**Kick-off memo: automatic rotary microtome**

Histology laboratories cut wax-embedded tissue all day, and their staff tire at the handwheel. They need a bench rotary microtome that cuts by hand or by motor and sets the section thickness itself. We plan 300 a year. It is a premium product: cut quality comes before cost.

**Cutting**
- Sections of 0.5 to 100 µm, settable in steps of 0.5 µm or finer.
- Vertical stroke at least 50 mm; feed travel at least 20 mm.
- Motor cutting speed up to at least 250 mm/s. Cutting force up to 50 N.
- The block must not touch the blade on its way back up.

**What it must take**
- Standard tissue cassettes, 40 x 28 x 6 mm, with a wax face of about 30 x 22 mm.
- Disposable low-profile blades, 80 x 8 x 0.25 mm. The whole edge must be usable.
- 230 V mains through an IEC 60320 C14 inlet.

**Setting**
- Specimen tilts at least 7° in any direction.
- Blade clearance angle adjustable over at least 8°, without losing the edge's position.

**Handling and safety**
- Idle force at the wheel's handle below 5 N. The head stays at whatever height it is left.
- The wheel can be locked at the top, and at any other height against 50 N at the handle.
- The edge can be covered over its full length, and a used blade taken out without fingers near it.
- An emergency stop takes power from every drive near the blade.

**Place**
- At most 600 mm deep, 350 mm high, and 700 mm wide with its control panel beside it. At most 45 kg.
- Rooms of 10 to 40 °C. Wax shavings everywhere; surfaces are wiped with 70% ethanol.

**Our means**
We are a precision machine shop with a small assembly room; castings and sheet work come from outside. We can pay for one small moulding tool, but no large ones. Assembly is by hand, with ordinary tools.

---

**What the brief comes down to**

The hard case is a 0.5 µm section cut with up to 50 N. The wax face stands far in front of its guides, so play matters more than strength. Every sliding joint that sets the section's thickness must either be preloaded or be pushed the same way by its spring and by the cut. The block moves down past the blade, so the cut pushes it up.

**1. A straight stroke past a fixed blade**

The head rides on a vertical carriage between two crossed roller guides, 120 mm long, preloaded by three screws. A rocking arm would be simpler. But even a 300 mm arm, half the permitted depth, rounds a 22 mm face by 11²/(2 × 300) = 0.2 mm, which is 400 of the thinnest sections.

**2. Crank and slot drive the carriage**

A crank pin 30 mm off the shaft carries a bronze block in a level slot of the carriage, which gives 60 mm of stroke. A connecting rod of three crank radii, joined to the carriage at the slot's place, would raise the head by 90 mm and the machine from 307 to about 397 mm, over the 350 mm limit.

The crank's lower half is a steel half disc of 96 mm radius, 22 mm thick. Its moment, 2/3 × 96³ × 22 × 7.85e-6 = 102 kg mm, less about 4 for the arm to the pin, balances about 3.3 kg at the pin. Three steel weights in the handwheel trim the rest.

The 15 mm shaft runs in two 6002 bearings. With 260 N from the brake and 50 N on the handle, bending at the outer bearing is 260 × 31.5 + 50 × 131 = 14,700 N mm, or about 45 MPa. Quenched and tempered 42CrMo4 bears about 400 MPa of alternating bending, so even three times the stress at the keyway, 135 MPa, is safe.

**3. Hand or motor on one shaft**

A 420 rpm gear motor drives through an electromagnetic clutch and a 90:20 toothed belt: 93 rpm, or 293 mm/s at the pin. It gives 0.8 × 4.5 = 3.6 N m against 50 N × 30 mm = 1.5 N m. Without current the clutch frees the wheel for hand work. An encoder on the brake drum lets the controller hold a slow cut under load.

**4. Feed by a fine screw**

A ratchet on a 0.5 mm screw would need 1,000 teeth for 0.5 µm. At 1 mm a tooth that is a 318 mm wheel riding on the carriage, and it could not draw the block back. A 0.9° stepper on an M8 x 0.5 spindle moves 0.5/3,200 = 0.16 µm for each eighth step, and it reverses.

A second nut, braced by two springs with 70 N in all, holds the feed nut on the flank that carries the cut. The hard-chromed 32 mm feed cylinder slides in a honed aluminium barrel with 0.04 mm of play. Two bronze wedges in V-grooves stop it turning. Each presses with about 95 N, one from below in front and one from above 37 mm behind. That couple of 3.5 N m tips the nose up, as the cut does, so the cylinder does not cross its play.

**5. Aiming the specimen**

The clamp sits on a 28 mm ball. Two screws push its tail against sprung plungers, 18 mm behind the centre, and a lock screw wedges the ball between two cones. The cut presses the tail onto the lower screw, not onto its spring.

**6. A blade holder that keeps the edge still**

The holder's upper part swings in a seat of 72.5 mm radius centred on the edge. A pivot down at that seat would move the edge 72.5 × sin 5° = 6.3 mm. The blade body shifts 25 mm each way; with a 30 mm wax face that reaches 25 + 15 = 40 mm from the middle, the whole blade.

Four eccentrics clamp the joints. Each has 0.7 mm of throw and holds by dry friction, so clamping is a short turn: of a lever on three of them, of a 4 mm hexagon key on the one that holds the swing. The red guard carries a sprung ejector that pushes the unclamped blade part of the way out sideways.

**7. Two locks**

A bolt in the wheel's rim drops into a full steel disc only at the top. For other heights, a lever turns an eccentric that presses a polyurethane pad on the 90 mm drum through a caged spring. The eccentric passes dead centre by 8° and stays there.

**8. Keeping wax out**

A steel plate on the carriage covers the hood's slot throughout the stroke and slides on felt. The waste tray pulls off the front.

**How each family is made at 300 a year**

- Base, column: sand-cast iron, for mass and damping. They need draft, even walls and pads to mill.
- Bearing block: milled from continuously cast iron, with both bearings in one bored seat.
- Carriage, blade holder, cassette clamp: milled aluminium and stainless, with round inside corners and open T-slots.
- Shafts, cylinder, eccentrics, bolts, handwheel, specimen head: turned, then milled where needed.
- Springs: coiled from wire to our sizes, with closed ends.
- Hood, trays, panel case: polyurethane cast over loose cores and painted, since a large moulding tool is ruled out.
- Brackets, covers, rear plate: laser-cut sheet, bent where needed, zinc plated or powder coated.
- Clamp levers: four in each machine, 1,200 a year, moulded in PA6-GF30. This is the one small tool.

**Bought**

Roller guides, bearings, belt and pulleys, gear motor, clutch, stepper, coupling, encoder, proximity switches, 24 V supply, fan, displays, emergency button, inlet, mains switch, blade forceps and fasteners.

**Order of assembly**

1. Feet and column on the base.
2. Cylinder, nuts, spindle, wedges and stepper into the carriage; carriage onto the column; preload the guides.
3. Brake tappet, bolt and post.
4. Shaft, bearings, crank, pulley and drum into the bearing block; lower it in, entering the sliding block in its slot.
5. Motor, clutch and belt; tension the belt; fit the catch disc.
6. Electronics on their chassis, then bed plate and holder guide.
7. Hood, its wiring plugged in through the rear, then the rear plate.
8. Brake lever, handwheel, specimen head, blade holder, trays and panel.
9. Test earth, stops and feed; cut blank wax.

**Check against the brief**

- Thickness steps: 0.16 µm by calculation; 100 µm is 640 of them, a fifth of a turn. Real sections at 0.5 µm are to be tested.
- Stroke: met, 60 mm against 50.
- Feed travel: met, 27 mm between the switches against 20. With the holder at its rear stop about 23 mm is left for cutting.
- Speed: met, 293 mm/s at the motor's rated speed against 250.
- Cutting force: met by the motor, with 2.4 times the torque needed; the hold of the clamped joints is to be tested. By hand, 50 N adds 50 × 30/60.5 = 25 N at the handle.
- Return without contact: the stepper draws the block back after a shaft mark at 147° past the top. At full upward tilt the wax leaves the edge about 4° later, so the controller always counts on 6° past the mark by encoder, 29 of its 1,760 steps a turn, before it draws back. To be tested.
- Cassette and blade: met. The jaws grip the cassette's 28 mm height. The whole edge is usable, 25 + 15 = 40 mm each way, but with nothing to spare: a face 1 mm narrower leaves 0.5 mm unused at each end.
- Specimen tilt: met, 8° in any direction against 7°.
- Clearance angle: met, 10° of range against 8°.
- Idle force: estimated 3 N, to be tested. Balance at all heights: to be tested.
- Locks: the top lock is positive. The brake gives 260 × 0.5 × 0.045 = 5.9 N m against 3.0 N m, if friction reaches 0.5; to be tested.
- Edge cover: met, the guard is 102 mm wide over an 80 mm edge.
- Blade removal: missed in part. The ejector moves the blade 17 mm, so its end stands 12 mm past the blade body; from there it must be drawn out by that end, of which 6 mm stands clear of the shut guard. Forceps 200 mm long, which the model does not include, come with each machine for this, so that no finger does it: held at their middle, they keep the hand more than 90 mm from the blade. Their grip on a waxy blade is to be tested.
- Emergency stop: its contact lies between the 24 V supply and the controller board's drive line, which must alone feed both motor drivers; the board's circuit isn't in the model yet. That and the run-down are to be tested.
- Mains: met, 230 V by a C14 inlet.
- Size: met, 524 deep, 307 high, 597 mm wide with the panel, against 600, 350 and 700. Mass: met, 37.5 kg against 45.
- 10 to 40 °C: to be tested.
- Wax and ethanol: not shown yet. Paint and polycarbonate must be tested under repeated wiping with 70% ethanol, and the felt with shavings. The hood is not liquid-tight, and acetone or xylene harms it.
- Cost: not costed.

Limits and open points: the holder clamps fully only from 8 mm before its middle place to the rear stop. Further forward the edge is over 33 mm from the drawn-back wax, out of reach of the 28 mm feed. The eccentrics must stay dry. Wax and ethanol will reach them all the same. Even one that tolerances let lock 90° before its dead centre, not 70°, is turned back on an arm of 0.58 mm and held by friction at 3.4 and 4 mm: it needs a friction of 0.58/7.4 = 0.08, and greased steel gives about 0.1. That is a thin margin, so before release each must be tested to hold the 50 N cut when fouled; if one slips, its throw and tolerances must shrink. The aiming and lock screws have no outer stop and can be unscrewed right out; the head body must be given one before release. Opening the blade clamp lifts the shut guard a little, about 0.5 mm, but its lip reaches 1.5 mm past the edge, measured square to the blade's slope, and still covers it.

design.py (build123d, millimetres) builds the pieces and their assembly, and ends with product, the parts list, where each made piece names the folder of its shop programs. Part 1 of 4:

FILE: design.py
"""Fully automatic rotary microtome. +x runs to the rear, the handwheel is at -y, the rear face is x = 0."""

from functools import cache
from math import acos, cos, degrees, dist, radians, sin, sqrt, tan

from build123d import *


UP, DOWN, REAR, FRONT, LEFT, RIGHT = (0, 0, 1), (0, 0, -1), (1, 0, 0), (-1, 0, 0), (0, 1, 0), (0, -1, 0)
SIDES, CUT = (-1, 1), Mode.SUBTRACT
PITCH = {3: 0.5, 4: 0.7, 5: 0.8, 6: 1, 8: 1.25}  # ISO 261 coarse
CLEAR = {3: 3.4, 4: 4.5, 5: 5.5, 6: 6.6}  # ISO 273 medium
CAP_HEAD = {3: 5.5, 4: 7, 5: 8.5, 6: 10}  # ISO 4762
PLAY, GRIP, TIGHT = 0.04, 0.03, 0.02  # off a running shaft, onto a pressed one, off the reamer for a pressed dowel
THIN, MEDIUM, THICK = 1.9, 3.04, 4.76  # sheet gauges
BEND_R = {THIN: 2, MEDIUM: 2.5}

# Hood and trays
WALL, EDGE_R, CORNER_R, SIDE_DRAFT = 4, 4, 22, 0.6
HOOD_HALF, HOOD_BOTTOM, HOOD_TOP = 151, 24, 303
SHOULDER_CENTRE, SHOULDER_R = (-20, 55), 260
APRON_TOP, APRON_TIP = 76, -348
NOSE_HALF, NOSE_FRONT, NOSE_TOP, NOSE_R = 92, -278, 301, 30
CREST_HALF, CREST_R = 36, 8  # a squarer band on the nose, in which the slot cover rises
HOOD_SCREW_X, HOOD_SCREW_Z = (-250, -42), 34
STOP_Y, STOP_ANGLE, STOP_PANEL = -122, 128, 3  # emergency button, round the shoulder from +x
DISPLAY_AT, DISPLAY_CUT = (NOSE_FRONT, 62, 232), (40, 70)  # a read-out with no controls
SOCKET_AT = (-200, 0, 86)  # for the control panel
TOP_TRAY_X, TOP_TRAY_H = (-248, -110), 5.5
TOP_TRAY_PEGS = [(x, 0, NOSE_TOP) for x in (-225, -133)]
TRAY_HALF, TRAY_FRONT, TRAY_REAR, TRAY_HEEL, TRAY_Z, TRAY_WALL = 146, -515, -304, -360, (26, 72), 3
MAGNET_Y, MAGNET_Z = 35, 48

# Control panel, on the bench to the left and away from the blade
PANEL_AT, PANEL_DEPTH, PANEL_HALF, PANEL_HIGH, PANEL_SLOPE = (-330, 250, 3 + THIN), 95, 76, 60, 22
TOUCH_CUT, BUSH_Z, PANEL_CABLE, PLUG_LENGTH = (70, 116), 20, 4.6, 38
PANEL_SCREWS = [(x, s * (PANEL_HALF - 6)) for x in (6 - PANEL_DEPTH, -6) for s in SIDES]

# Rear plate, as (y, z)
PLATE_HALF, PLATE_TOP, INSERT_SUNK, INSERT_L = 110, 254, 2, 6
PLATE_SCREWS = [(y, z) for y in (-104, 104) for z in (HOOD_SCREW_Z, 248)]
FAN_AT, FAN_PITCH, FAN_BORE = (0, 189), 71.5, 76.4
INLET_AT, INLET_CUT, INLET_PITCH = (-33, 113), (27.5, 32), 40  # IEC 60320 C14
ROCKER_AT, ROCKER_CUT, ROCKER_TURN = (39, 113), (22, 28.5), 24
EARTH_AT, LUG, EARTH_NUT = (5, 88), 0.8, 3.2  # the inlet's ring lug goes on first, under a nut of its own

# Base
DECK, DECK_T, RIB, RIB_Y = 66, 10, 8, 50
BASE_X, BASE_HALF, TONGUE_FRONT, TONGUE_HALF = (-283, -9), 146, -460, 76
FOOT_H, FOOT_SEAT = 15, 4.2
FEET = [(x, s * y, FOOT_H) for x, y in ((-25, 128), (-267, 128), (-444, 60)) for s in SIDES]
VENTS = [(x, y, DECK) for x in range(-140, -50, 14) for y in (-28, -14, 0, 14, 28, 62, 112, 126)]  # as much as the fan's bore
BED_X, BED_HALF, BED_TOP, BED_LEAD, TRAY_LIP = (-467, -281), 77, 74, 2, 69
GUIDE_X, GUIDE_HALF, GUIDE_LIP, GUIDE_TOP = (-464, -352), 40, 79.5, 84.5
GUIDE_SCREWS = [(x, s * 26) for x in (-436, -370) for s in SIDES]
BED_SCREWS = [(-305, s * 45) for s in SIDES]

# Main shaft; stations along it are distances from the middle plane
SHAFT_X, SHAFT_Z, SHAFT_D, CRANK_R = -158, 165, 15, 30
CRANK_AT, BLOCK_AT, BEARINGS_AT, PULLEY_AT, DRUM_AT, SHAFT_END = (33.5, 55.5), (57, 93), (60, 84), 97, (113, 128), 143
BEARING_D, BEARING_W, BEARING_NIP = 32, 9, 0.4  # 6002; the outer rings stand proud of the block, so that the cap clamps them
SHAFT_SEATS = [(SHAFT_D + GRIP, CRANK_AT), (SHAFT_D + 0.01, (BEARINGS_AT[0], BLOCK_AT[1])), (SHAFT_D - 0.02, (BLOCK_AT[1], SHAFT_END))]  # r6, m5, f6
KEYWAY = {"type": "keyway", "w": 5, "to": SHAFT_D / 2 + 2.3}  # DIN 6885 5 x 5
KEYS = {"crank": (44.5, 16), "drive": (112.5, 25)}  # DIN 6885 5 x 5: middle, length
COUNTERWEIGHT_R, DRUM_R, CAP_CIRCLE, DRIVE_PIN_R = 96, 45, 22, 14
BLOCK_R, SHAFT_SENSOR = 28, (54, CRANK_AT[1] + 5)  # the counterweight's edges pass the sensor 147 and 327 degrees after the top
BLOCK_FOOT, BLOCK_SCREWS = 14, [(s * 36, y) for s in SIDES for y in (66, 84)]
WHEEL_R, WHEEL_BACK, WHEEL_RIM, WHEEL_FACE, WHEEL_SEAT = 76, 145, 182, 184.5, 174
HANDLE_R, HANDLE_SEAT, GRIP_LENGTH, AXLE_LENGTH = 60.5, 181.5, 76, 50
WEIGHT_D, WEIGHT_L, WEIGHT_R, WEIGHT_ANGLES = 36, 32, 54, (-132, -90, -48)
LATCH_R, LATCH_TAB, LATCH_TRAVEL = 69.5, 165, 8
LATCH_D, LATCH_END, DETENT_AT, DETENT_W, DETENT_BALL = 7, 168.5, 158, 2.6, 3
READER_X, READER_T, READER_SCREWS = (27, 51), 8.5, [(33, 0), (45, 0)]  # the encoder gives speed and direction

# Cutting drive
MOTOR_X, MOTOR_Z, MOTOR_FACE, MOTOR_CIRCLE, CLUTCH_EARS = -60.7, 90, 62, 17.5, 25
BRACKET_SCREWS = [(s * 26, 84) for s in SIDES]
BIG_PULLEY, SMALL_PULLEY, BELT_AT, PULLEY_SCREW = 85.2, 18.3, 100, 95  # HTD 3M, 90 and 20 teeth

# Brake
BRAKE_Z, BRAKE_Y, BRAKE_STOP_Y, BRAKE_LEVER_AT = 36, -120, -132.5, (158, 167)
BRAKE_THROW, BRAKE_PAST, BRAKE_TURN, PAD_H, PAD_SQUEEZE = 2.5, 8, 90, 6, 0.45
PAD_SPRING_Z, LINK_Z, LINK_HOLE, PAD_WEAR = (46, 70), 74, 4.3, 1  # the caged spring presses the pad with 260 N, and follows it as it wears
POST_Y, POST_TOP, BRAKE_SPRING_Z = (-139, -108), 101.5, (82, 95)
POST_SCREWS = [(s * 19, -116) for s in SIDES]
CATCH_SCREWS = [(s * x, z) for s in SIDES for x, z in ((8, 76), (19, 86))]
BRAKE_PIN = 2 * (6 - BRAKE_THROW - PLAY)
BOLT_FOOT = BRAKE_Z + BRAKE_PIN / 2 + BRAKE_THROW * cos(radians(BRAKE_PAST))
BOLT_TOP = SHAFT_Z - DRUM_R + PAD_SQUEEZE - PAD_H - THIN

# Column, carriage and feed
HEAD_Z, STROKE, FEED, FEED_PITCH = 211, 2 * CRANK_R, 28, 0.5
COLUMN_X, COLUMN_HALF, COLUMN_Y, COLUMN_TOP, COLUMN_WEB, COLUMN_FOOT = -210, 57, (34, 96), 245, 52, 14
COLUMN_SCREWS = [(s * 36, y) for s in SIDES for y in (62, 86)]
RAIL_Y, RAIL_X, RAIL_HOLE, RAIL_HOLES, RAIL_LENGTH = (29, 40), 35, 6.5, (-40, 0, 40), 120
RAIL_Z = HEAD_Z - CRANK_R
BARREL_X, BARREL_Y, BARREL_HALF, RAM_D = (-270, -116), (-32, 28), 32, 32
SLOT_Z, SLOT_W, SLOT_DEPTH = SHAFT_Z + CRANK_R - HEAD_Z, 20, 8.5
RAM_X, FLAG_X, FLAG_D = (-285, -165), -175, 6
RAM_SLOT, SLOT_BEVEL, WIPER_W, WIPER_T = (STROKE + RAM_D + 3, RAM_D + 3), 3, 6, 2.5
WEDGES = [(-256, DOWN), (-219, UP)]  # 95 N each; they tip the cylinder nose up, as the cut does, so that it never crosses its play
WEDGE_D, GROOVE_R, WEDGE_FLOOR, WEDGE_SCREWS = 12, 12.5, 19, [(0, s * 10.5) for s in SIDES]
NUT_D, NUT_L, NUT_GAP, BRACE_LENGTH = 30, 8, 1.5, 20
NUT_SCREWS, BRACE_SCREWS = [(s * 10.5, 0) for s in SIDES], [(0, s * 11.5) for s in SIDES]
WEB_X, HOUSING_REAR, STEPPER_PITCH = (-128, -120), -78, 31  # NEMA 17
SPINDLE_THREADS, SPINDLE_COLLAR, COUPLING_X, COUPLING_SCREWS = ((-198, -139), (-116, -109)), WEB_X[0] - 5, -108, (5, 15)
FEED_SENSORS = [Pos(FLAG_X - 0.5, 8, BARREL_HALF), Pos(FLAG_X - FEED - 7.5, -8, BARREL_HALF)]  # they trip 0.5 before the hard stops
HOUSING_SCREWS = [(s * 16, t * 26) for s in SIDES for t in SIDES]
COVER_SCREWS = [(s * 16, s * 26) for s in SIDES]

# Specimen head, about the centre of its ball
BALL_X, BALL_R, HEAD_R, HEAD_FRONT, TAIL_ARM, TAIL_ROOM, TILT = -320, 14, 32, -6, 18, 14.5, 8
HEAD_CIRCLE, HEAD_PIN_R, AIM_PITCH, AIM_TRAVEL = 24, 11, 0.75, (-2.1, 2.9)
PLUNGER_END, SPRING_CAP_Z, BALL_KEY_R, SPIGOT_D, SPIGOT_L = 14, (25.5, 44), 12, 9, 1.5
BALL_ROOM, BALL_SEAT = BALL_R + 0.5, 38  # the lock screw wedges the ball between two cones, which touch it 38 degrees off the axis
AIM_THREAD, LOCK_THREAD, LOCK_END, LOCK_LEVER = 26, 35, 50, 60
CASSETTE, WAX, CUTTING_FORCE = (6, 40, 28), 7, 50  # standard tissue cassette, its wax block, newtons
CLAMP_X, CLAMP_HALF, CLAMP_Z, CLAMP_BACK, CLAMP_SCREW = (-47, -23), 25, (-28, 25), -17, 17
CLAMP_PIVOT, CLAMP_SPRING_X, CLAMP_SPRING_Z, CLAMP_SPRING_BORE, CLAMP_OPEN = (-33, -19), (-45, -29.5), 5, 12.5, 8
LEVER_X, JAW_X, JAW_SCREWS = (-31, -25.5), (-52, -44), [(s * 4, CLAMP_PIVOT[1]) for s in SIDES]

# Blade holder, as (x, z) about the cutting edge
EDGE_X, EDGE_Z, SEAT_R, SLOPE, SWING, SHIFT, SET_BACK = -406, 174, 72.5, 45, 5, 25, 22
HOLDER_HALF, SEGMENT_TOP, SEGMENT_X, RIB_X, RIB_BEVEL = 75, -40.5, (-40, -1), (-27, -23), 1.5
BODY_HALF, BODY_HEEL, BLADE_PROUD = 45, -4.5, 2
SHIFT_TEE, SWING_TEE, SWING_TEE_END = (11.5, 3.5), (20, 4.5), -8  # T-slots: width and height
BLADE, BLADE_BEVEL, CLEARANCE = (8, 80, 0.25), 35, 10  # low-profile disposable blade, ground from both sides; its rear facet leans 10 degrees off the block
LEDGE, PLATE_UNDER, PLATE_FACE = 0.8, 1.3, 5  # heights over the slope through the edge
PLATE_LIP, PLATE_BEVEL, GUARD_REST = (1.5, 7.5), 25, (4, 1)  # the bevel runs out on the blade
BOLT_S, STUD_Y, STUD_L, LIFT_SPRING_S, LIFT_SPRING_Y = 23, 34, 3.8, 35, 17  # s runs down the slope
GUARD_PIVOT, GUARD_EAR, GUARD_Y, GUARD_OPEN = (35, -3), 4, (45.7, 50.9), 153.2  # a DIN 137 wave washer is squeezed to 0.7 inside each arm
GUARD_BACK, GUARD_TOP, GUARD_LIP = -3, 4, (-1, -1.5)  # the lip hangs down behind the edge
EJECTOR_AT, EJECTOR_BOSS, EJECTOR_TOP, EJECTOR_STROKE = (0.3, -46, 4.2), (-19, -58), 7.5, 22
SWING_LEAN, SWING_CAM_R, SWING_LIP, SWING_PIN_Y, SHIFT_PIN_X, PIN_SUNK = 16, 80, 69, -60, -33, 9.5
BASE_CAM, SHIFT_CAM, BLADE_CAM_DEPTH, SHIFT_LIP = (-44, -72), (-15.5, -47.5), 8, -37
CAM_D, CAM_PIN, CAM_THROW, CAM_EYE, BOLT_D, EYE_CHAMFER = 8, 6, 0.7, 8.5, 12, 2.5
CAM_LOCK, CAM_TURN = 70, 70  # it runs dry and locks 70 degrees before dead centre, which leaves 0.27 of draw for the tolerances
BLADE_TURN = 35  # the blade lever stops short of the way by which the blade comes out
KEY_SOCKET = (4, 5)  # across flats, deep
CAM_OUT = {"base": 22, "swing": 13, "shift": 22, "blade": 26}
KEEPER_R, KEEPER_ANGLE, LEVER_ANGLE, LEVER_SOCKET = 7.3, 6, 120, 10  # angles from the cam's flats
CAMS = {"base": (90, 20), "swing": (SWING_LEAN - 90, 36), "shift": (-90, 20), "blade": (-SLOPE, 5)}  # way of the pull and of the lever, seen from outside

# Electrics
CHASSIS_X, CHASSIS_Y, CHASSIS_HALF, CHASSIS_TOP, SUPPLY_Z, BOARD_Z, STANDOFF_H = -92, 100, 56, 240, 140, 150, 10 - THIN
CHASSIS_SCREWS = [(s * 40, 84) for s in SIDES]
SUPPLY_HOLES = [(s * 38.5, t * 52.5) for s in SIDES for t in SIDES]
BOARD_SIZE, BOARD_T, BOARD_HOLES = (108, 96), 1.6, [(s * 49, t * 43) for s in SIDES for t in SIDES]
CHASSIS_EARTH = (38, 228)
SENSOR_HOLE, SENSOR_LENGTH = 15, 25
INLET_PINS = {"L": (7, 3), "N": (-7, 3), "PE": (0, 7)}
ROCKER_PINS = {"in": {"L": (-5, -5), "N": (-5, 5)}, "out": {"L": (5, -5), "N": (5, 5)}}
TERMINALS = {name: -40.75 + 9.5 * k for k, name in enumerate(["V+ spare", "V+", "V-", "V- spare", "PE", "N", "L"])}
ANCHOR_SCREW, ANCHOR_T = 9, 2.2
LOOP_ANCHORS = {  # what it is screwed to, where, the way that face looks, the way the wires run
    "carriage": ("Feed housing-1", (-100, 10, HEAD_Z + 31), UP, LEFT),
    "loop": ("Chassis-1", (-62, CHASSIS_Y, 217), RIGHT, REAR),
}
TIE_MOUNTS = {  # the same for those that are stuck on
    "chassis": ("Chassis-1", (-138, CHASSIS_Y, 228), RIGHT, DOWN),
    "roof right": ("Hood-1", (-88, -100, HOOD_TOP - WALL), DOWN, LEFT),
    "roof left": ("Hood-1", (-88, 30, HOOD_TOP - WALL), DOWN, LEFT),
    "nose": ("Hood-1", (-205, 72, NOSE_TOP - WALL), DOWN, REAR),
    "cheek": ("Hood-1", (-228, NOSE_HALF - WALL, 245), RIGHT, UP),
    "deck front": ("Base-1", (-84, -130, DECK), UP, REAR),
    "deck right": ("Base-1", (-17, -50, DECK), UP, LEFT),
    "deck left": ("Base-1", (-17, 30, DECK), UP, LEFT),
    "mains": ("Power supply-1", (CHASSIS_X + 48.5, 124, 150), REAR, UP),
    "earth": ("Power supply-1", (CHASSIS_X + 48.5, 109, 160), REAR, UP),
    "catch": ("Catch plate-1", (-92, POST_Y[0], 140), LEFT, DOWN),
    "rear plate": ("Rear plate-1", (-THIN, 78, 96), FRONT, LEFT),
    "block": ("Bearing block-1", (-128, -84, SHAFT_Z + BLOCK_R), UP, REAR),
    "side": ("Hood-1", (-200, HOOD_HALF - WALL - 150 * tan(radians(SIDE_DRAFT)), HOOD_BOTTOM + 150), (0, -1, -tan(radians(SIDE_DRAFT))), UP),
}

MADE = {  # material and finish
    ("cast polyurethane", "#e6e8e6 paint"): ["Hood", "Top tray", "Waste tray", "Panel case"],
    ("cast iron", "black paint"): ["Base", "Column", "Bearing block"],
    ("steel DC01", "#262626 paint"): ["Rear plate", "Slot cover", "Panel sole"],
    ("felt", "black felt"): ["Slot wiper"],
    ("steel DC01", "zinc steel"): ["Chassis", "Motor bracket", "Bearing cap", "Brake flag", "Wedge cover"],
    ("mild steel S235", "zinc steel"): ["Catch plate", "Stepper plate"],
    ("steel C45", "blackened steel"): ["Crank", "Brake drum", "Inner spacer", "Outer spacer", "Pulley spacer", "Balance weight"],
    ("alloy steel 42CrMo4", "steel"): ["Main shaft", "Feed spindle", "Brake bolt", "Brake tappet"],
    ("alloy steel 42CrMo4", "chrome"): ["Feed cylinder"],
    ("stainless steel 303", "stainless steel"): ["Brake shaft", "Brake lever", "Head ball", "Aiming screw", "Cassette lever", "Spring cap", "Ejector"],
    ("alloy steel 42CrMo4", "blackened steel"): ["Latch bolt"],
    ("stainless steel 420", "stainless steel"): ["Blade body"],
    ("stainless steel 420", "blackened steel"): ["Pressure plate", "Base bolt", "Swing bolt", "Shift bolt", *(f"{name.title()} eccentric" for name in CAMS)],
    ("bronze CuSn12", "bronze"): ["Sliding block", "Guide wedge", "Feed nut", "Bracing nut", "Plunger"],
    ("phosphor bronze", "bronze"): ["Lock screw"],
    ("aluminium 6061-T6", "#e6e8e6 paint"): ["Handwheel"],
    ("aluminium 6061-T6", "aluminium"): ["Brake post", "Feed housing", "Head body", "Head cap", "Clamp back", "Clamp body", "Cassette jaw"],
    ("aluminium 7075-T6", "aluminium"): ["Carriage", "Holder base", "Holder segment"],
    ("aluminium 6061-T6", "black anodised"): ["Bed plate", "Holder guide", "Latch tab"],
    ("aluminium 6061-T6", "#a81420 anodised"): ["Blade guard"],
    ("acetal (POM)", "black plastic"): ["Handle", "Handle cap"],
    ("PA6-GF30", "black plastic"): ["Clamp lever"],
    ("spring steel", "steel"): ["Brake spring", "Clamp spring", "Plunger spring", "Pad spring", "Wedge spring", "Bracing spring", "Latch spring"],
    ("stainless steel 304", "stainless steel"): ["Lift spring", "Ejector spring"],
    ("FR4", "green plastic"): ["Controller board"],
}


def at(point, way=UP, across=None):
    """A place whose z points along way."""
    return Location(Plane(point, x_dir=across, z_dir=way))


def polar(radius, angle, centre=(0, 0)):
    return centre[0] + radius * cos(radians(angle)), centre[1] + radius * sin(radians(angle))


def circle_of(radius, count=4, start=45):
    return [polar(radius, start + k * 360 / count) for k in range(count)]


def square_of(pitch, centre=(0, 0)):
    return [(centre[0] + s * pitch / 2, centre[1] + t * pitch / 2) for s in SIDES for t in SIDES]


def level(points, z):
    return [(x, y, z) for x, y in points]


def point(place, *local):
    return tuple((place * Pos(*local)).position)


def block(xs, ys, zs, mode=Mode.ADD, r=0, about=Axis.Z):
    """A box between limits; one number means that far to each side."""
    spans = [sorted(v) if isinstance(v, tuple) else (-v, v) for v in (xs, ys, zs)]
    box = Solid.make_box(*(b - a for a, b in spans), Plane(tuple(a for a, b in spans)))
    add(box.fillet(r, box.edges().filter_by(about)) if r else box, mode=mode)


def rod(places, way, d, length, mode=Mode.ADD):
    add([Solid.make_cylinder(d / 2, length, Plane(p, z_dir=way)) for p in places], mode=mode)


def drill(places, way, d, depth):
    rod(places, way, d, depth, CUT)


def tap(places, way, d, depth):
    """A blind thread, with its core hole three pitches deeper."""
    drill(places, way, d, depth)
    drill(places, way, round(d - PITCH[d], 1), depth + 3 * PITCH[d])


def countersink(places, way, d, depth, head=2.24):
    drill(places, way, CLEAR[d], depth)
    add([Solid.make_cone(head * d / 2, 0, head * d / 2, Plane(p, z_dir=way)) for p in places], mode=CUT)


def slot(place, length, width, depth, mode=CUT):
    """A round-ended slot or tongue, from a place down its z."""
    with BuildSketch(place) as outline:
        SlotOverall(length, width)
    extrude(outline.sketch, amount=-depth, mode=mode)


def outline(corners, plane=Plane.XY):
    """A face through corners (u, v) or (u, v, fillet); a lone number between two is the radius of an arc."""
    with BuildSketch(plane) as sketch:
        with BuildLine():
            here, radius = corners[0], 0
            for corner in [*corners[1:], corners[0]]:
                if not isinstance(corner, tuple):
                    radius = corner
                    continue
                RadiusArc(here[:2], corner[:2], radius) if radius else Line(here[:2], corner[:2])
                here, radius = corner, 0
        make_face()
        for corner in corners:
            if isinstance(corner, tuple) and len(corner) == 3:
                fillet(sketch.vertices().sort_by_distance((*corner[:2], 0))[0], corner[2])
    return sketch.sketch


def across(corners, half, mode=Mode.ADD, y=0):
    """A side view (x, z), extruded that far to each side of y."""
    extrude(outline(corners, Plane.XZ.offset(-y)), amount=half, both=True, mode=mode)


def turn(corners, mode=Mode.ADD):
    """A half section (radius, z), revolved about z."""
    revolve(outline(corners, Plane.XZ), Axis.Z, mode=mode)


def keyed_bore(z0, z1):
    drill([(0, 0, z0)], UP, SHAFT_D, z1 - z0)
    block((0, KEYWAY["to"]), KEYWAY["w"] / 2, (z0, z1), CUT)


SHAFT = at((SHAFT_X, 0, SHAFT_Z), RIGHT, REAR)
MOTOR = at((MOTOR_X, -MOTOR_FACE, MOTOR_Z), RIGHT, REAR)
BRAKE = at((SHAFT_X, 0, BRAKE_Z), RIGHT, REAR)
CARRIAGE = Pos(0, 0, HEAD_Z)
RAM = at((0, 0, HEAD_Z), REAR, LEFT)
HEAD = RAM * Pos(0, 0, BALL_X)
CLAMP = Pos(BALL_X, 0, HEAD_Z)
HOLDER = Pos(EDGE_X, 0, EDGE_Z)
SEAT = Rot(0, -SLOPE, 0) * Rot(0, 0, 180)  # x down the slope, z out of it
BLADE_SEAT = Rot(0, SLOPE - CLEARANCE - BLADE_BEVEL / 2, 0)  # within the slope, and steeper
LEAN = Rot(0, SWING_LEAN, 0)  # z along the segment's draw bolt
PLATE = at((0, 0, 0), REAR, LEFT)
STOP = Pos(SHOULDER_CENTRE[0], STOP_Y, SHOULDER_CENTRE[1]) * Rot(0, 90 - STOP_ANGLE, 0) * Pos(0, 0, SHOULDER_R - 0.8)
SOCKET = Pos(0, HOOD_HALF, HOOD_BOTTOM) * Rot(SIDE_DRAFT, 0, 0) * at(SOCKET_AT, LEFT, UP)
BOARD = at((CHASSIS_X, CHASSIS_Y - STANDOFF_H, BOARD_Z), RIGHT, REAR)
SUPPLY = at((CHASSIS_X, CHASSIS_Y + THIN, SUPPLY_Z), LEFT, UP)
WEDGE_PLACES = [at((x, 0, 0), way, REAR) for x, way in WEDGES]
ANCHOR_PLACES = [at(*place) for _, *place in LOOP_ANCHORS.values()]
EJECTOR = at(EJECTOR_AT, (0, -1, 0), UP)  # at its finger, on the guard, whose -y is the machine's left
PANEL = Pos(PANEL_AT)
TOUCH = Pos(0, 0, PANEL_HIGH) * Rot(0, -PANEL_SLOPE, 0) * Pos(-PANEL_DEPTH / 2 / cos(radians(PANEL_SLOPE)), 0, 0) * Rot(0, 0, 90)


# ---- Covers

def shoulders(inset):
    radius, top, (cx, cz) = SHOULDER_R - inset, HOOD_TOP - inset, SHOULDER_CENTRE
    knee = APRON_TOP - inset / 2
    half, lean = HOOD_HALF - inset, (HOOD_TOP - HOOD_BOTTOM) * tan(radians(SIDE_DRAFT))
    with BuildPart() as form:
        across([(-inset, HOOD_BOTTOM), (APRON_TIP + 1.6 * inset, HOOD_BOTTOM), (cx - sqrt(radius**2 - (knee - cz) ** 2), knee),
                radius, (cx - sqrt(radius**2 - (top - cz) ** 2), top), (-inset, top)], HOOD_HALF + 1)
        section = outline([(-half, HOOD_BOTTOM), (half, HOOD_BOTTOM), (half - lean, HOOD_TOP), (lean - half, HOOD_TOP)], Plane.YZ)
        extrude(section, amount=-APRON_TIP, both=True, mode=Mode.INTERSECT)
        fillet([e for e in form.edges().group_by(Axis.X)[-1] if abs(e.center().Y) > NOSE_HALF], CORNER_R - inset)
        if not inset:
            fillet([e for e in form.edges() if e.bounding_box().min.Z > knee - 1 and abs(e.center().Y) > NOSE_HALF], EDGE_R)
    return form.part


def nose(inset):
    front, top = NOSE_FRONT + inset, NOSE_TOP - inset
    with BuildPart() as form:
        across([(front, APRON_TOP), (front, top, NOSE_R - inset), (-2 * CORNER_R, top), (-2 * CORNER_R, APRON_TOP)], NOSE_HALF - inset)
        if not inset:
            fillet(form.edges().filter_by(GeomType.CIRCLE), EDGE_R)
        across([(front, top - 2 * NOSE_R), (front, top, CREST_R - inset), (front + 2 * NOSE_R, top)], CREST_HALF - inset)
    return form.part


def make_hood():
    with BuildPart() as hood:
        add([shoulders(0), nose(0)])
        with BuildPart(mode=CUT):
            add([shoulders(WALL), nose(WALL)])
            block((-INSERT_SUNK - INSERT_L, 0), PLATE_HALF + 4, (0, HOOD_TOP), CUT)  # a thicker wall for the inserts
            with Locations([(x, s * HOOD_HALF) for x in HOOD_SCREW_X for s in SIDES]):
                block(7, HOOD_HALF - BASE_HALF, (0, HOOD_TOP), CUT)  # pads that bear on the base
        block((APRON_TIP - 1, NOSE_FRONT + 10), BED_HALF + 2.5, (0, BED_TOP + 1), CUT)
        block((APRON_TIP - 1, APRON_TIP + 2.5), HOOD_HALF + 1, (0, DECK), CUT)
        slot(at((NOSE_FRONT, 0, RAIL_Z), FRONT, UP), *RAM_SLOT, WALL)
        with BuildSketch(at((NOSE_FRONT + SLOT_BEVEL, 0, RAIL_Z), FRONT, UP)):  # a shallow bevel, up which a finger is pushed out
            SlotOverall(*RAM_SLOT)
        extrude(amount=SLOT_BEVEL, taper=-60, mode=CUT)
        drill([(SHAFT_X, -HOOD_HALF, SHAFT_Z)], LEFT, 2 * WHEEL_R + 4, 10)
        drill([(SHAFT_X, -HOOD_HALF, BRAKE_Z)], LEFT, 13.5, 10)
        for s in SIDES:
            countersink([(x, s * HOOD_HALF, HOOD_SCREW_Z) for x in HOOD_SCREW_X], (0, -s, 0), 4, 6, head=2)
        block((-THIN, 1), PLATE_HALF + 0.5, (0, PLATE_TOP + 0.5), CUT)
        block((-10, 1), PLATE_HALF - 12, (0, PLATE_TOP - 12), CUT)
        drill([(0, y, z) for y, z in PLATE_SCREWS], FRONT, 5, 10)
        drill(TOP_TRAY_PEGS, DOWN, 8.6, WALL)
        with Locations(STOP):
            rod([(0, 0, 0)], DOWN, 26, 2)
            drill([(0, 0, 0)], UP, 40, 2)
            drill([(0, 0, -STOP_PANEL)], DOWN, 26, 2)
            drill([(0, 0, 0)], DOWN, 16.2, WALL)
        with Locations(DISPLAY_AT):
            block(WALL + 1, DISPLAY_CUT[0] / 2, DISPLAY_CUT[1] / 2, CUT)
        with Locations(SOCKET):
            drill([(0, 0, 1)], DOWN, 16.2, WALL + 2)
    return hood.part


def make_top_tray():
    with BuildPart() as tray:
        block(TOP_TRAY_X, NOSE_HALF + 1, (0, TOP_TRAY_H), r=2)
        block((TOP_TRAY_X[0] + WALL, TOP_TRAY_X[1] - WALL), NOSE_HALF + 1 - WALL, (TRAY_WALL, TOP_TRAY_H), CUT, r=6)
        rod([(x, y, 0) for x, y, _ in TOP_TRAY_PEGS], DOWN, 8, WALL - 0.5)
    return tray.part


def basin(inset):
    floor, rim, front = TRAY_Z[0] + inset, TRAY_Z[1], TRAY_FRONT + inset
    with BuildPart() as form:
        block((front, TRAY_REAR + 50), TRAY_HALF - inset, (floor, rim), r=35 - inset)
        fillet(form.edges().group_by(Axis.Z)[0], 7 - inset)
        across([(TRAY_HEEL - inset / 3, floor), (TRAY_REAR - 1.6 * inset, rim), (TRAY_REAR + 50, rim), (TRAY_REAR + 50, floor)], TRAY_HALF, CUT)
    return form.part


def make_waste_tray():
    with BuildPart() as tray:
        add(basin(0))
        add(basin(TRAY_WALL), mode=CUT)
        # It wraps the base's tongue and hangs on it by two lips
        block((TONGUE_FRONT - 6, TRAY_REAR), TONGUE_HALF + 0.5 + TRAY_WALL, (TRAY_Z[0], TRAY_LIP))
        add(basin(0), mode=Mode.INTERSECT)
        block((TONGUE_FRONT, 0), TONGUE_HALF + 0.5, (0, DECK), CUT)
        block((TONGUE_FRONT, 0), TONGUE_HALF - 6, (0, BED_TOP), CUT)
        block((TONGUE_FRONT, 0), TONGUE_HALF + 0.5 + TRAY_WALL, (TRAY_LIP, BED_TOP), CUT)
        across([polar(15, 195, (TRAY_REAR - 3, TRAY_LIP - 0.7)), (TRAY_REAR - 3, TRAY_LIP - 0.7), (TRAY_REAR, DECK - 2)], TONGUE_HALF + 0.5, CUT)  # lead-in
        drill([(TONGUE_FRONT, s * MAGNET_Y, MAGNET_Z) for s in SIDES], FRONT, 10.1, 3)
    return tray.part


def make_rear_plate():
    with BuildPart() as plate:
        block(PLATE_HALF, (HOOD_BOTTOM, PLATE_TOP), (-THIN, 0), r=2)
        drill(level(PLATE_SCREWS + square_of(FAN_PITCH, FAN_AT), 0), DOWN, CLEAR[4], THIN)
        drill([(*FAN_AT, 0)], DOWN, FAN_BORE, THIN)
        with Locations(INLET_AT):
            Box(*INLET_CUT, 10, mode=CUT)
            drill([(s * INLET_PITCH / 2, 0, 0) for s in SIDES], DOWN, CLEAR[3], THIN)
        with Locations(ROCKER_AT):
            Box(*ROCKER_CUT, 10, mode=CUT)
    return plate.part


def make_slot_cover():
    with BuildPart() as cover:
        block(28, (RAM_SLOT[0] + STROKE) / 2 + 4, (0, THIN), r=8)
        drill([(0, 0, 0)], UP, RAM_D + 0.6, THIN)
        countersink(level(COVER_SCREWS, 0), UP, 3, THIN)
    return cover.part


def make_slot_wiper():  # stuck inside the hood; the slot cover slides on it
    with BuildPart() as wiper:
        slot(Pos(0, 0, WIPER_T), *(size + 2 * WIPER_W for size in RAM_SLOT), WIPER_T, Mode.ADD)
        slot(Pos(0, 0, WIPER_T), *RAM_SLOT, WIPER_T)
    return wiper.part


def desk(inset):
    top, fall = PANEL_HIGH - inset / cos(radians(PANEL_SLOPE)), tan(radians(PANEL_SLOPE))
    with BuildPart() as form:
        across([(-inset, 0), *((x, top + x * fall) for x in (-inset, inset - PANEL_DEPTH)), (inset - PANEL_DEPTH, 0)], PANEL_HALF - inset)
        if not inset:
            fillet(form.edges().filter_by_position(Axis.Z, 1, PANEL_HIGH + 1), EDGE_R)
    return form.part


def make_panel_case():
    with BuildPart() as case:
        add(desk(0))
        with BuildPart(mode=CUT):
            add(desk(WALL))
            drill(level(PANEL_SCREWS, 0), UP, 8, PANEL_HIGH)  # bosses
        drill(level(PANEL_SCREWS, 0), UP, 2.3, 10)
        drill([(0, 0, BUSH_Z)], FRONT, 12.1, WALL)
        with Locations(TOUCH):
            block(TOUCH_CUT[1] / 2, TOUCH_CUT[0] / 2, WALL + 1, CUT)
    return case.part


def make_panel_sole():
    with BuildPart() as sole:
        block((-PANEL_DEPTH, 0), PANEL_HALF, (-THIN, 0), r=EDGE_R)
        drill(level(PANEL_SCREWS, 0), DOWN, CLEAR[3], THIN)
    return sole.part


# ---- Frame

DECK_THREADS = {
    6: [*((COLUMN_X + x, y) for x, y in COLUMN_SCREWS), *((SHAFT_X + x, -y) for x, y in BLOCK_SCREWS), *GUIDE_SCREWS, *BED_SCREWS],
    5: [*((MOTOR_X + x, -y) for x, y in BRACKET_SCREWS), *((CHASSIS_X + x, y) for x, y in CHASSIS_SCREWS), *((SHAFT_X + x, y) for x, y in POST_SCREWS)],
}


def base_casting(stock=0):
    """The ribbed slab; with stock, as it leaves the sand."""
    draft, top = (1.5 if stock else 0), DECK + stock
    bays_x = ((BASE_X[0] + RIB, SHAFT_X - RIB / 2), (SHAFT_X + RIB / 2, BASE_X[1] - RIB))
    bays_y = ((RIB - BASE_HALF, -RIB_Y), (RIB - RIB_Y, RIB_Y - RIB), (RIB_Y, BASE_HALF - RIB))
    bays = [(xs, ys) for xs in bays_x for ys in bays_y] + [((TONGUE_FRONT + RIB, BASE_X[0]), (RIB - TONGUE_HALF, TONGUE_HALF - RIB))]
    side = [(BASE_X[1] + stock, BASE_HALF + stock, 18 + stock), (BASE_X[0] - stock, BASE_HALF + stock, 18 + stock),
            (BASE_X[0] - stock, TONGUE_HALF + stock, 10), (TONGUE_FRONT - stock, TONGUE_HALF + stock, 14 + stock)]
    with BuildPart() as base:
        extrude(outline(side + [(x, -y, r) for x, y, r in reversed(side)], Plane.XY.offset(top)), amount=HOOD_BOTTOM - top, taper=draft)
        for (x0, x1), (y0, y1) in bays:
            with BuildPart(mode=CUT) as bay:
                with BuildSketch(Pos((x0 + x1) / 2, (y0 + y1) / 2, HOOD_BOTTOM)):
                    RectangleRounded(x1 - x0, y1 - y0, 12)
                extrude(amount=DECK - DECK_T - HOOD_BOTTOM, taper=2)
                fillet(bay.edges().group_by(Axis.Z)[-1], 3)
        with BuildSketch(*[Pos(x, y, z - stock) for x, y, z in FEET]):
            Circle(14 - stock * tan(radians(1.5)))
        extrude(amount=DECK - 1 - FOOT_H + stock, taper=-1.5)
        with BuildSketch(Pos(SHAFT_X, BRAKE_Y - 5, DECK - 1)):  # boss for the brake
            RectangleRounded(24, 38, 6)
        extrude(amount=HOOD_BOTTOM + 1 - DECK, taper=2)
    return base.part


def make_base():
    with BuildPart() as base:
        add(base_casting())
        for d, places in DECK_THREADS.items():
            drill(level(places, DECK), DOWN, d, DECK_T + 3)
        drill(VENTS, DOWN, 10, DECK_T)
        tap(FEET, UP, 5, 12)
        for s in SIDES:
            tap([(x, s * BASE_HALF, HOOD_SCREW_Z) for x in HOOD_SCREW_X], (0, -s, 0), 4, 10)
        drill([(SHAFT_X, -BASE_HALF, BRAKE_Z)], LEFT, 12, 34)
        add(Solid.make_cone(5.9, 0, 3.55, Plane((SHAFT_X, 34 - BASE_HALF, BRAKE_Z), z_dir=LEFT)), mode=CUT)  # the drill's point
        drill([(SHAFT_X, BRAKE_Y, DECK)], DOWN, 12, DECK - HOOD_BOTTOM)
        drill([(SHAFT_X, BRAKE_STOP_Y, HOOD_BOTTOM)], UP, 5, BRAKE_Z - HOOD_BOTTOM)
    return base.part


def column_casting(stock=0):
    """An angle plate with two gussets, standing on z = 0."""
    (y0, y1), height = COLUMN_Y, COLUMN_TOP - DECK
    with BuildPart() as column:
        with BuildSketch(at((0, y0 - 3, height / 2 - 2), LEFT, REAR)):
            RectangleRounded(2 * COLUMN_HALF, height + 4, 3)
        extrude(amount=y1 - y0 + 3, taper=1.2)
        block(100, (y0 - stock, y1), (-2 * stock, height), Mode.INTERSECT)
        with BuildPart(mode=CUT) as bay:
            with BuildSketch(at((0, y1, COLUMN_FOOT + height / 2), RIGHT, REAR)):
                RectangleRounded(2 * COLUMN_HALF - 14, height - 4, 6)
            extrude(amount=y1 - COLUMN_WEB - 2, taper=1.5)
            fillet(bay.edges().group_by(Axis.Y)[0], 2)
        gusset = outline([(COLUMN_WEB + 6, height), (y1, COLUMN_FOOT + 10), (y1, height)], Plane.YZ)
        extrude(gusset, amount=COLUMN_HALF, both=True, mode=CUT)
    return column.part


def make_column():
    heights = [RAIL_Z - DECK + z for z in RAIL_HOLES]
    with BuildPart() as column:
        add(column_casting())
        block((-RAIL_X - 11, RAIL_X + 11.5), (0, RAIL_Y[1]), 300, CUT)
        block(RAIL_X, (0, RAIL_Y[1] + 1), 300, CUT)
        rail_screws = [(s * (RAIL_X + RAIL_HOLE), COLUMN_WEB, z) for s in SIDES for z in heights]
        drill(rail_screws, RIGHT, CLEAR[5], 20)
        drill(rail_screws, LEFT, 10, 5)
        drill(level(COLUMN_SCREWS, COLUMN_FOOT), DOWN, CLEAR[6], COLUMN_FOOT)
        drill(level(COLUMN_SCREWS, COLUMN_FOOT), UP, 14, 5)
        drill([(RAIL_X + 11, RAIL_Y[1] - 3, z) for z in heights], REAR, 4, 15)  # preload screws
    return column.part


def make_bearing_block():
    sole, z0, z1 = DECK - SHAFT_Z, BLOCK_AT[0], BLOCK_AT[1] - BEARING_NIP
    foot = sole + BLOCK_FOOT
    with BuildPart() as stand:
        side = outline([(-44, sole), (44, sole), (44, foot), (20, foot, 10), (20, -30, 20), (44, 18, 10), (44, BLOCK_R, 2), (0, BLOCK_R),
                        (-20, 0), (-20, foot, 10), (-44, foot)], Plane.XY.offset(z0))
        extrude(side, amount=z1 - z0)
        rod([(0, 0, z0)], UP, 2 * BLOCK_R, z1 - z0)
        fillet(stand.edges().filter_by(Axis.Z).filter_by_position(Axis.Y, -25, -15), 10)
        drill([(0, 0, z0)], UP, 27, z1 - z0)
        drill([(0, 0, z1)], DOWN, BEARING_D, z1 - BEARINGS_AT[0])
        tap(level(circle_of(CAP_CIRCLE), z1), DOWN, 4, 10)
        drill([(x, sole, z) for x, z in BLOCK_SCREWS], LEFT, CLEAR[6], BLOCK_FOOT)
        tap([(SHAFT_SENSOR[0] - SENSOR_HOLE, BLOCK_R, SHAFT_SENSOR[1])], RIGHT, 3, 6)
    return stand.part


def make_bearing_cap():
    with BuildPart() as cap:
        add(ring(27, 58, MEDIUM))
        countersink(level(circle_of(CAP_CIRCLE), MEDIUM), DOWN, 4, MEDIUM)
    return cap.part


def make_bed_plate():
    with BuildPart() as bed:
        block(BED_X, BED_HALF, (TRAY_LIP + 0.4, BED_TOP), r=2)
        block((TONGUE_FRONT + 1, BED_X[1]), TONGUE_HALF - 7, (DECK, BED_TOP), r=2)  # the waste tray's lips run beside this
        across([(BED_X[0], TRAY_LIP + 0.4), (BED_X[0] + BED_LEAD / tan(radians(30)), TRAY_LIP + 0.4), (BED_X[0], TRAY_LIP + 0.4 + BED_LEAD)], BED_HALF, CUT)  # leads them in
        drill(level(GUIDE_SCREWS, BED_TOP), DOWN, CLEAR[6], BED_TOP - DECK)
        countersink(level(BED_SCREWS, BED_TOP), DOWN, 6, BED_TOP - DECK)
    return bed.part


def make_holder_guide():
    end = EDGE_X + BASE_CAM[0] + SET_BACK
    with BuildPart() as guide:
        block(GUIDE_X, GUIDE_HALF - 0.05, (BED_TOP, GUIDE_TOP), r=3)
        slot(Pos(end - 50, 0, GUIDE_TOP), 100 + BOLT_D, BOLT_D + 0.4, GUIDE_TOP - BED_TOP)  # T-slot, open at the front
        slot(Pos(end - 50, 0, GUIDE_LIP), 120, 20, GUIDE_LIP - BED_TOP)
        countersink(level(GUIDE_SCREWS, GUIDE_TOP), DOWN, 6, GUIDE_TOP - BED_TOP, head=2.34)
    return guide.part


# ---- Main shaft and handwheel, along z from the middle plane

@cache
def ring(bore, outside, length):
    with BuildPart() as part:
        turn([(bore / 2, 0), (outside / 2, 0), (outside / 2, length), (bore / 2, length)])
    return part.part


def make_main_shaft():
    seat, journal, r = (d / 2 for d, _ in SHAFT_SEATS)
    with BuildPart() as shaft:
        turn([(0, CRANK_AT[0]), (seat - 0.5, CRANK_AT[0]), (seat, CRANK_AT[0] + 1), (seat, CRANK_AT[1]), (10, CRANK_AT[1]),
              (10, BEARINGS_AT[0]), (journal, BEARINGS_AT[0]), (journal, BLOCK_AT[1]), (r, BLOCK_AT[1]), (r, SHAFT_END - 1), (r - 0.5, SHAFT_END), (0, SHAFT_END)])
        for middle, length in KEYS.values():
            slot(at((SHAFT_D / 2 + 1, 0, middle), REAR, UP), length, 5, 4)
        tap([(0, 0, SHAFT_END)], DOWN, 5, 12)
    return shaft.part


def make_inner_spacer():
    return ring(SHAFT_D + 0.5, 20, BEARINGS_AT[1] - BEARINGS_AT[0] - BEARING_W)


def make_outer_spacer():
    return ring(27, BEARING_D - 0.2, BEARINGS_AT[1] - BEARINGS_AT[0] - BEARING_W)


def make_pulley_spacer():
    return ring(SHAFT_D + 0.5, 20, PULLEY_AT - BLOCK_AT[1])


def make_crank():  # the half disc balances the carriage
    r, (z0, z1) = COUNTERWEIGHT_R, CRANK_AT
    with BuildPart() as crank:
        web = outline([(-r, 0, 4), -r, (0, -r), -r, (r, 0, 4), (15, 0, 10), (15, CRANK_R), -15, (0, CRANK_R + 15), -15, (-15, CRANK_R), (-15, 0, 10)], Plane.XY.offset(z0))
        extrude(web, amount=z1 - z0)
        keyed_bore(z0, z1)
        drill([(0, CRANK_R, z0)], UP, 10 - TIGHT, z1 - z0)
    return crank.part


def make_sliding_block():
    with BuildPart() as shoe:
        block(11, (SLOT_W - PLAY) / 2, (0, 9), r=1)
        drill([(0, 0, 0)], UP, 10.03, 9)  # runs on an ISO 2338 pin
    return shoe.part


def make_brake_drum():
    with BuildPart() as drum:
        rod([(0, 0, DRUM_AT[0])], UP, 2 * DRUM_R, DRUM_AT[1] - DRUM_AT[0])
        chamfer(drum.edges().filter_by(GeomType.CIRCLE), 0.5)
        keyed_bore(*DRUM_AT)
        drill([(0, -DRIVE_PIN_R, DRUM_AT[0])], UP, 5 - TIGHT, DRUM_AT[1] - DRUM_AT[0])
    return drum.part


def handwheel_blank():
    with BuildPart() as wheel:
        turn([(0, DRUM_AT[1]), (20, DRUM_AT[1]), (20, WHEEL_BACK), (WHEEL_R, WHEEL_BACK), (WHEEL_R, WHEEL_BACK + 10), (WHEEL_R - 1.5, WHEEL_RIM, 4),
              -1100, (16, WHEEL_FACE), (15, WHEEL_FACE - 1.2), (0, WHEEL_FACE - 1.2)])
        drill([(0, 0, DRUM_AT[1])], UP, SHAFT_D, SHAFT_END + 2 - DRUM_AT[1])
        drill([(0, 0, WHEEL_SEAT)], UP, 9.5, 10)
        drill([(0, 0, WHEEL_SEAT)], DOWN, CLEAR[5], 40)
    return wheel.part


def make_handwheel():
    with BuildPart() as wheel:
        add(handwheel_blank())
        drill([(0, HANDLE_R, HANDLE_SEAT)], UP, 22, 10)
        tap([(0, HANDLE_R, HANDLE_SEAT)], DOWN, 8, 15)
        drill([(0, LATCH_R, WHEEL_BACK)], UP, LATCH_D, LATCH_END + SPRINGS["latch"][4] - WHEEL_BACK)
        drill([(0, WHEEL_R, DETENT_AT)], RIGHT, 4 - TIGHT, 15.6)  # the ball plunger goes in through the slot, and lies under the bolt
        slot(at((0, WHEEL_R, LATCH_TAB - LATCH_TRAVEL / 2), LEFT, UP), LATCH_TRAVEL + 3, 3.4, WHEEL_R - LATCH_R)
        slot(at((0, -DRIVE_PIN_R, DRUM_AT[1]), DOWN, LEFT), 7, 5 + PLAY, 9)
        drill([(*polar(WEIGHT_R, a), WHEEL_BACK) for a in WEIGHT_ANGLES], UP, WEIGHT_D, WEIGHT_L)
    return wheel.part


def make_balance_weight():  # knurled
    with BuildPart() as weight:
        rod([(0, 0, 0)], UP, WEIGHT_D + 2 * GRIP, WEIGHT_L)
        chamfer(weight.edges().group_by(Axis.Z)[-1], 1)
    return weight.part


def make_handle():
    with BuildPart() as handle:
        turn([(0, 0.2), (10, 0.2), (10, 3.5), (14, 3.5, 1), (17, 40, 150), (18, GRIP_LENGTH), (0, GRIP_LENGTH)])
        drill([(0, 0, 0)], UP, 10.2, GRIP_LENGTH)  # runs on an ISO 7379 shoulder screw
        drill([(0, 0, AXLE_LENGTH - 0.3)], UP, 20, GRIP_LENGTH)
    return handle.part


def make_handle_cap():  # its spigot is knurled
    with BuildPart() as cap:
        turn([(0, -10), (9.5, -10), (10.05, -9), (10.05, 0), (18, 0), (18, 9, 8), -40, (0, 13)])
    return cap.part


def make_latch_bolt():  # a ball in the groove holds it back; pushed off that, it rides on the catch plate until its spring shoots it home
    r = LATCH_D / 2 - PLAY
    with BuildPart() as bolt:
        turn([(0, WHEEL_BACK), (r - 0.8, WHEEL_BACK), (r, WHEEL_BACK + 1.5), (r, LATCH_END), (0, LATCH_END)])
        add(ring(LATCH_D - 1.8, LATCH_D, DETENT_W).moved(Pos(0, 0, DETENT_AT - DETENT_W / 2)), mode=CUT)
        drill([(0, LATCH_D / 2, LATCH_TAB)], RIGHT, 3 - TIGHT, 4.5)
    return bolt.part


def make_latch_tab():
    with BuildPart() as tab:
        extrude(outline([(-5.5, 0), (5.5, 0), (5.5, 11, 3), (-5.5, 11, 3)]), amount=2.5, both=True)
        drill([(0, 0, 0)], LEFT, 3 - TIGHT, 7)
    return tab.part


def make_catch_plate():  # a full disc, so that the latch goes home at the top only
    with BuildPart() as plate:
        block(27, (DECK + 2 - SHAFT_Z, LATCH_R + 10), (0, THICK), r=3)
        rod([(0, 0, 0)], UP, 2 * WHEEL_R, THICK)
        drill([(0, 0, 0)], UP, 44, THICK)
        slot(at((0, LATCH_R, THICK), UP, LEFT), LATCH_D + 2, LATCH_D + 0.6, THICK)
        countersink([(x, z - SHAFT_Z, THICK) for x, z in CATCH_SCREWS], DOWN, 5, THICK)
        countersink(level(READER_SCREWS, THICK), DOWN, 3, THICK)
        drill([(SENSOR_HOLE - 4, LATCH_R, 0)], UP, 3, THICK)
    return plate.part


# ---- Brake and cutting drive

def make_brake_shaft():  # knurled where the lever is pressed on
    r, inner, (z0, z1) = 6 - PLAY / 2, 6.3 - BRAKE_Y, BRAKE_LEVER_AT
    with BuildPart() as shaft:
        turn([(0, inner), (r, inner), (r, z0), (4 + GRIP / 2, z0), (4 + GRIP / 2, z1 - 0.4), (3.6, z1), (0, z1)])
        rod([(*polar(BRAKE_THROW, 90 - BRAKE_PAST), inner)], DOWN, BRAKE_PIN, 11)
        with Locations(Pos(0, 0, -BRAKE_STOP_Y) * Rot(0, 0, -90 - BRAKE_TURN / 2)):
            block((1.06, 7), 7, 2.7, CUT)  # the stop screw's tip stands in this notch
    return shaft.part


def make_brake_lever():
    with BuildPart() as lever:
        side = outline([(-6.5, 0), -6.5, (0, -6.5), -6.5, (6.5, 0), (3.5, 40, 3), (-3.5, 40, 3)])
        extrude(side, amount=BRAKE_LEVER_AT[1] - BRAKE_LEVER_AT[0])
        drill([(0, 0, 0)], UP, 8, 10)
    return lever.part


def make_brake_tappet():  # the bolt's pin has room in its cross hole, and cages the pad spring
    with BuildPart() as tappet:
        turn([(0, BOLT_FOOT), (6 - PLAY, BOLT_FOOT), (6 - PLAY, PAD_SPRING_Z[0]), (3 - PLAY, PAD_SPRING_Z[0]), (3 - PLAY, LINK_Z + 4.5), (0, LINK_Z + 4.5)])
        drill([(0, -3, LINK_Z + 1 + PAD_WEAR - LINK_HOLE / 2)], LEFT, LINK_HOLE, 6)
    return tappet.part

def make_brake_bolt():
    foot = PAD_SPRING_Z[1]
    with BuildPart() as bolt:
        turn([(0, foot), (6 - PLAY, foot), (6 - PLAY, BRAKE_SPRING_Z[0]), (4 - PLAY, BRAKE_SPRING_Z[0]), (4 - PLAY, BOLT_TOP), (0, BOLT_TOP)])
        drill([(0, 0, foot)], UP, 6, 10)
        drill([(0, -6, LINK_Z)], LEFT, 2 - TIGHT, 12)
        tap([(0, 0, BOLT_TOP)], DOWN, 4, 10)
    return bolt.part


def make_brake_flag():  # 3.1 over its switch when braked, 1.9 when free; the catch plate keeps it from turning
    with BuildPart() as flag:
        block(9, (POST_Y[0] + 0.8 - BRAKE_Y, 8), (0, THIN), r=2)
        drill([(0, 0, 0)], UP, CLEAR[4], THIN)
    return flag.part


def make_brake_post():
    with BuildPart() as post:
        block(26, POST_Y, (DECK, POST_TOP), r=2)
        drill([(0, BRAKE_Y, DECK)], UP, 8.2, POST_TOP - DECK)
        drill([(0, BRAKE_Y, DECK)], UP, 12.1, BRAKE_SPRING_Z[1] - DECK)
        drill(level(POST_SCREWS, DECK), UP, CLEAR[5], POST_TOP - DECK)
        drill(level(POST_SCREWS, DECK + 16), UP, 9.5, POST_TOP - DECK)
        tap([(x, POST_Y[0], z) for x, z in CATCH_SCREWS], LEFT, 5, 9)
        tap([(SENSOR_HOLE, BRAKE_Y - 9, POST_TOP)], DOWN, 3, 5)
    return post.part


def angle_section(foot, height, t):
    """Corners of a bent sheet: its upright stands on u = 0 to t, its foot runs to u = foot."""
    return [(0, 0, BEND_R[t] + t), (foot, 0), (foot, t), (t, t, BEND_R[t]), (t, height), (0, height)]


def make_motor_bracket():
    sole = DECK - MOTOR_Z
    with BuildPart() as bracket:
        extrude(outline(angle_section(32, 46, MEDIUM), Plane((0, sole, 0), UP, FRONT)), amount=37, both=True)
        drill([(0, 0, 0)], UP, 25.5, MEDIUM)
        countersink(level(circle_of(MOTOR_CIRCLE), MEDIUM), DOWN, 4, MEDIUM)
        drill([(s * CLUTCH_EARS, 0, 0) for s in SIDES], UP, 4, MEDIUM)
        for x, y in BRACKET_SCREWS:
            slot(at((x, sole + MEDIUM, y - MOTOR_FACE), LEFT, REAR), 11.5, CLEAR[5], MEDIUM)  # tensions the belt
    return bracket.part


# ---- Carriage and feed, about the feed axis

def make_carriage():
    x0, x1 = BARREL_X
    wing = [(x0, BARREL_HALF), (COLUMN_X - 34, BARREL_HALF, 10), (COLUMN_X - 34, 50, 3), (COLUMN_X + 34, 50, 3), (COLUMN_X + 34, BARREL_HALF, 10), (x1, BARREL_HALF)]
    with BuildPart() as carriage:
        block(BARREL_X, BARREL_Y, BARREL_HALF)
        across(wing + [(x, -z, *r) for x, z, *r in reversed(wing)], 6, y=BARREL_Y[1] - 6)
        block((COLUMN_X - 34, COLUMN_X + 34), (BARREL_Y[1], RAIL_Y[0]), 50, r=3, about=Axis.Y)
        block((COLUMN_X - RAIL_X + 11, COLUMN_X + RAIL_X - 11), (BARREL_Y[1], RAIL_Y[0] + 3), 50)  # the rails' backs bear on this
        drill([(x0, 0, 0)], REAR, RAM_D, x1 - x0)
        drill([(x1, 0, 0)], FRONT, RAM_D + 1, 7)  # leads the housing's spigot in
        block(BARREL_X, (BARREL_Y[0], BARREL_Y[0] + SLOT_DEPTH), (SLOT_Z - SLOT_W / 2, SLOT_Z + SLOT_W / 2), CUT)
        block(BARREL_X, (BARREL_Y[0], BARREL_Y[0] + SLOT_DEPTH), (2, BARREL_HALF), CUT)
        slot(Pos(FLAG_X - FEED / 2, 0, BARREL_HALF), FEED + FLAG_D, FLAG_D + 0.3, BARREL_HALF)  # its ends stop the feed
        with Locations(WEDGE_PLACES):
            drill([(0, 0, 0)], UP, WEDGE_D, BARREL_HALF)
            tap(level(WEDGE_SCREWS, BARREL_HALF), DOWN, 3, 6)
        tap([point(place, SENSOR_HOLE, 0, 0) for place in FEED_SENSORS], DOWN, 3, 6)
        tap([(COLUMN_X + s * (RAIL_X - RAIL_HOLE), RAIL_Y[0], z) for s in SIDES for z in RAIL_HOLES], RIGHT, 4, 8.5)
        tap([(x1, y, z) for y, z in HOUSING_SCREWS], FRONT, 4, 10)
        tap([(x0, y, z) for y, z in COVER_SCREWS], REAR, 3, 8)
    return carriage.part


def groove_ends(x):
    return x - WEDGE_D / 2 - 0.5, x + FEED + WEDGE_D / 2 + 0.5


def make_feed_cylinder():  # runs in grease
    (z0, z1), depth = RAM_X, RAM_D / 2 - GROOVE_R
    with BuildPart() as ram:
        rod([(0, 0, z0)], UP, RAM_D - PLAY, z1 - z0)
        chamfer(ram.edges().filter_by(GeomType.CIRCLE), 0.5)
        for x, (_, _, s) in WEDGES:  # 90 degree grooves
            start, end = groove_ends(x)
            vee = outline([(0, s * GROOVE_R), (depth, s * RAM_D / 2), (-depth, s * RAM_D / 2)], Plane.XY.offset(start))
            extrude(vee, amount=end - start, dir=UP, mode=CUT)
            add([Solid.make_cone(0, depth, depth, Plane((0, s * GROOVE_R, z), REAR, (0, s, 0))) for z in (start, end)], mode=CUT)
        drill([(0, 0, z1)], DOWN, 9, 38)
        drill([(0, RAM_D / 2, FLAG_X)], RIGHT, FLAG_D - TIGHT, 7)
        tap(level(NUT_SCREWS, z1), DOWN, 3, 10)
        tap([(0, 0, z0)], UP, 5, 13)
        drill([(0, -HEAD_PIN_R, z0)], UP, 4 - TIGHT, 7)
    return ram.part
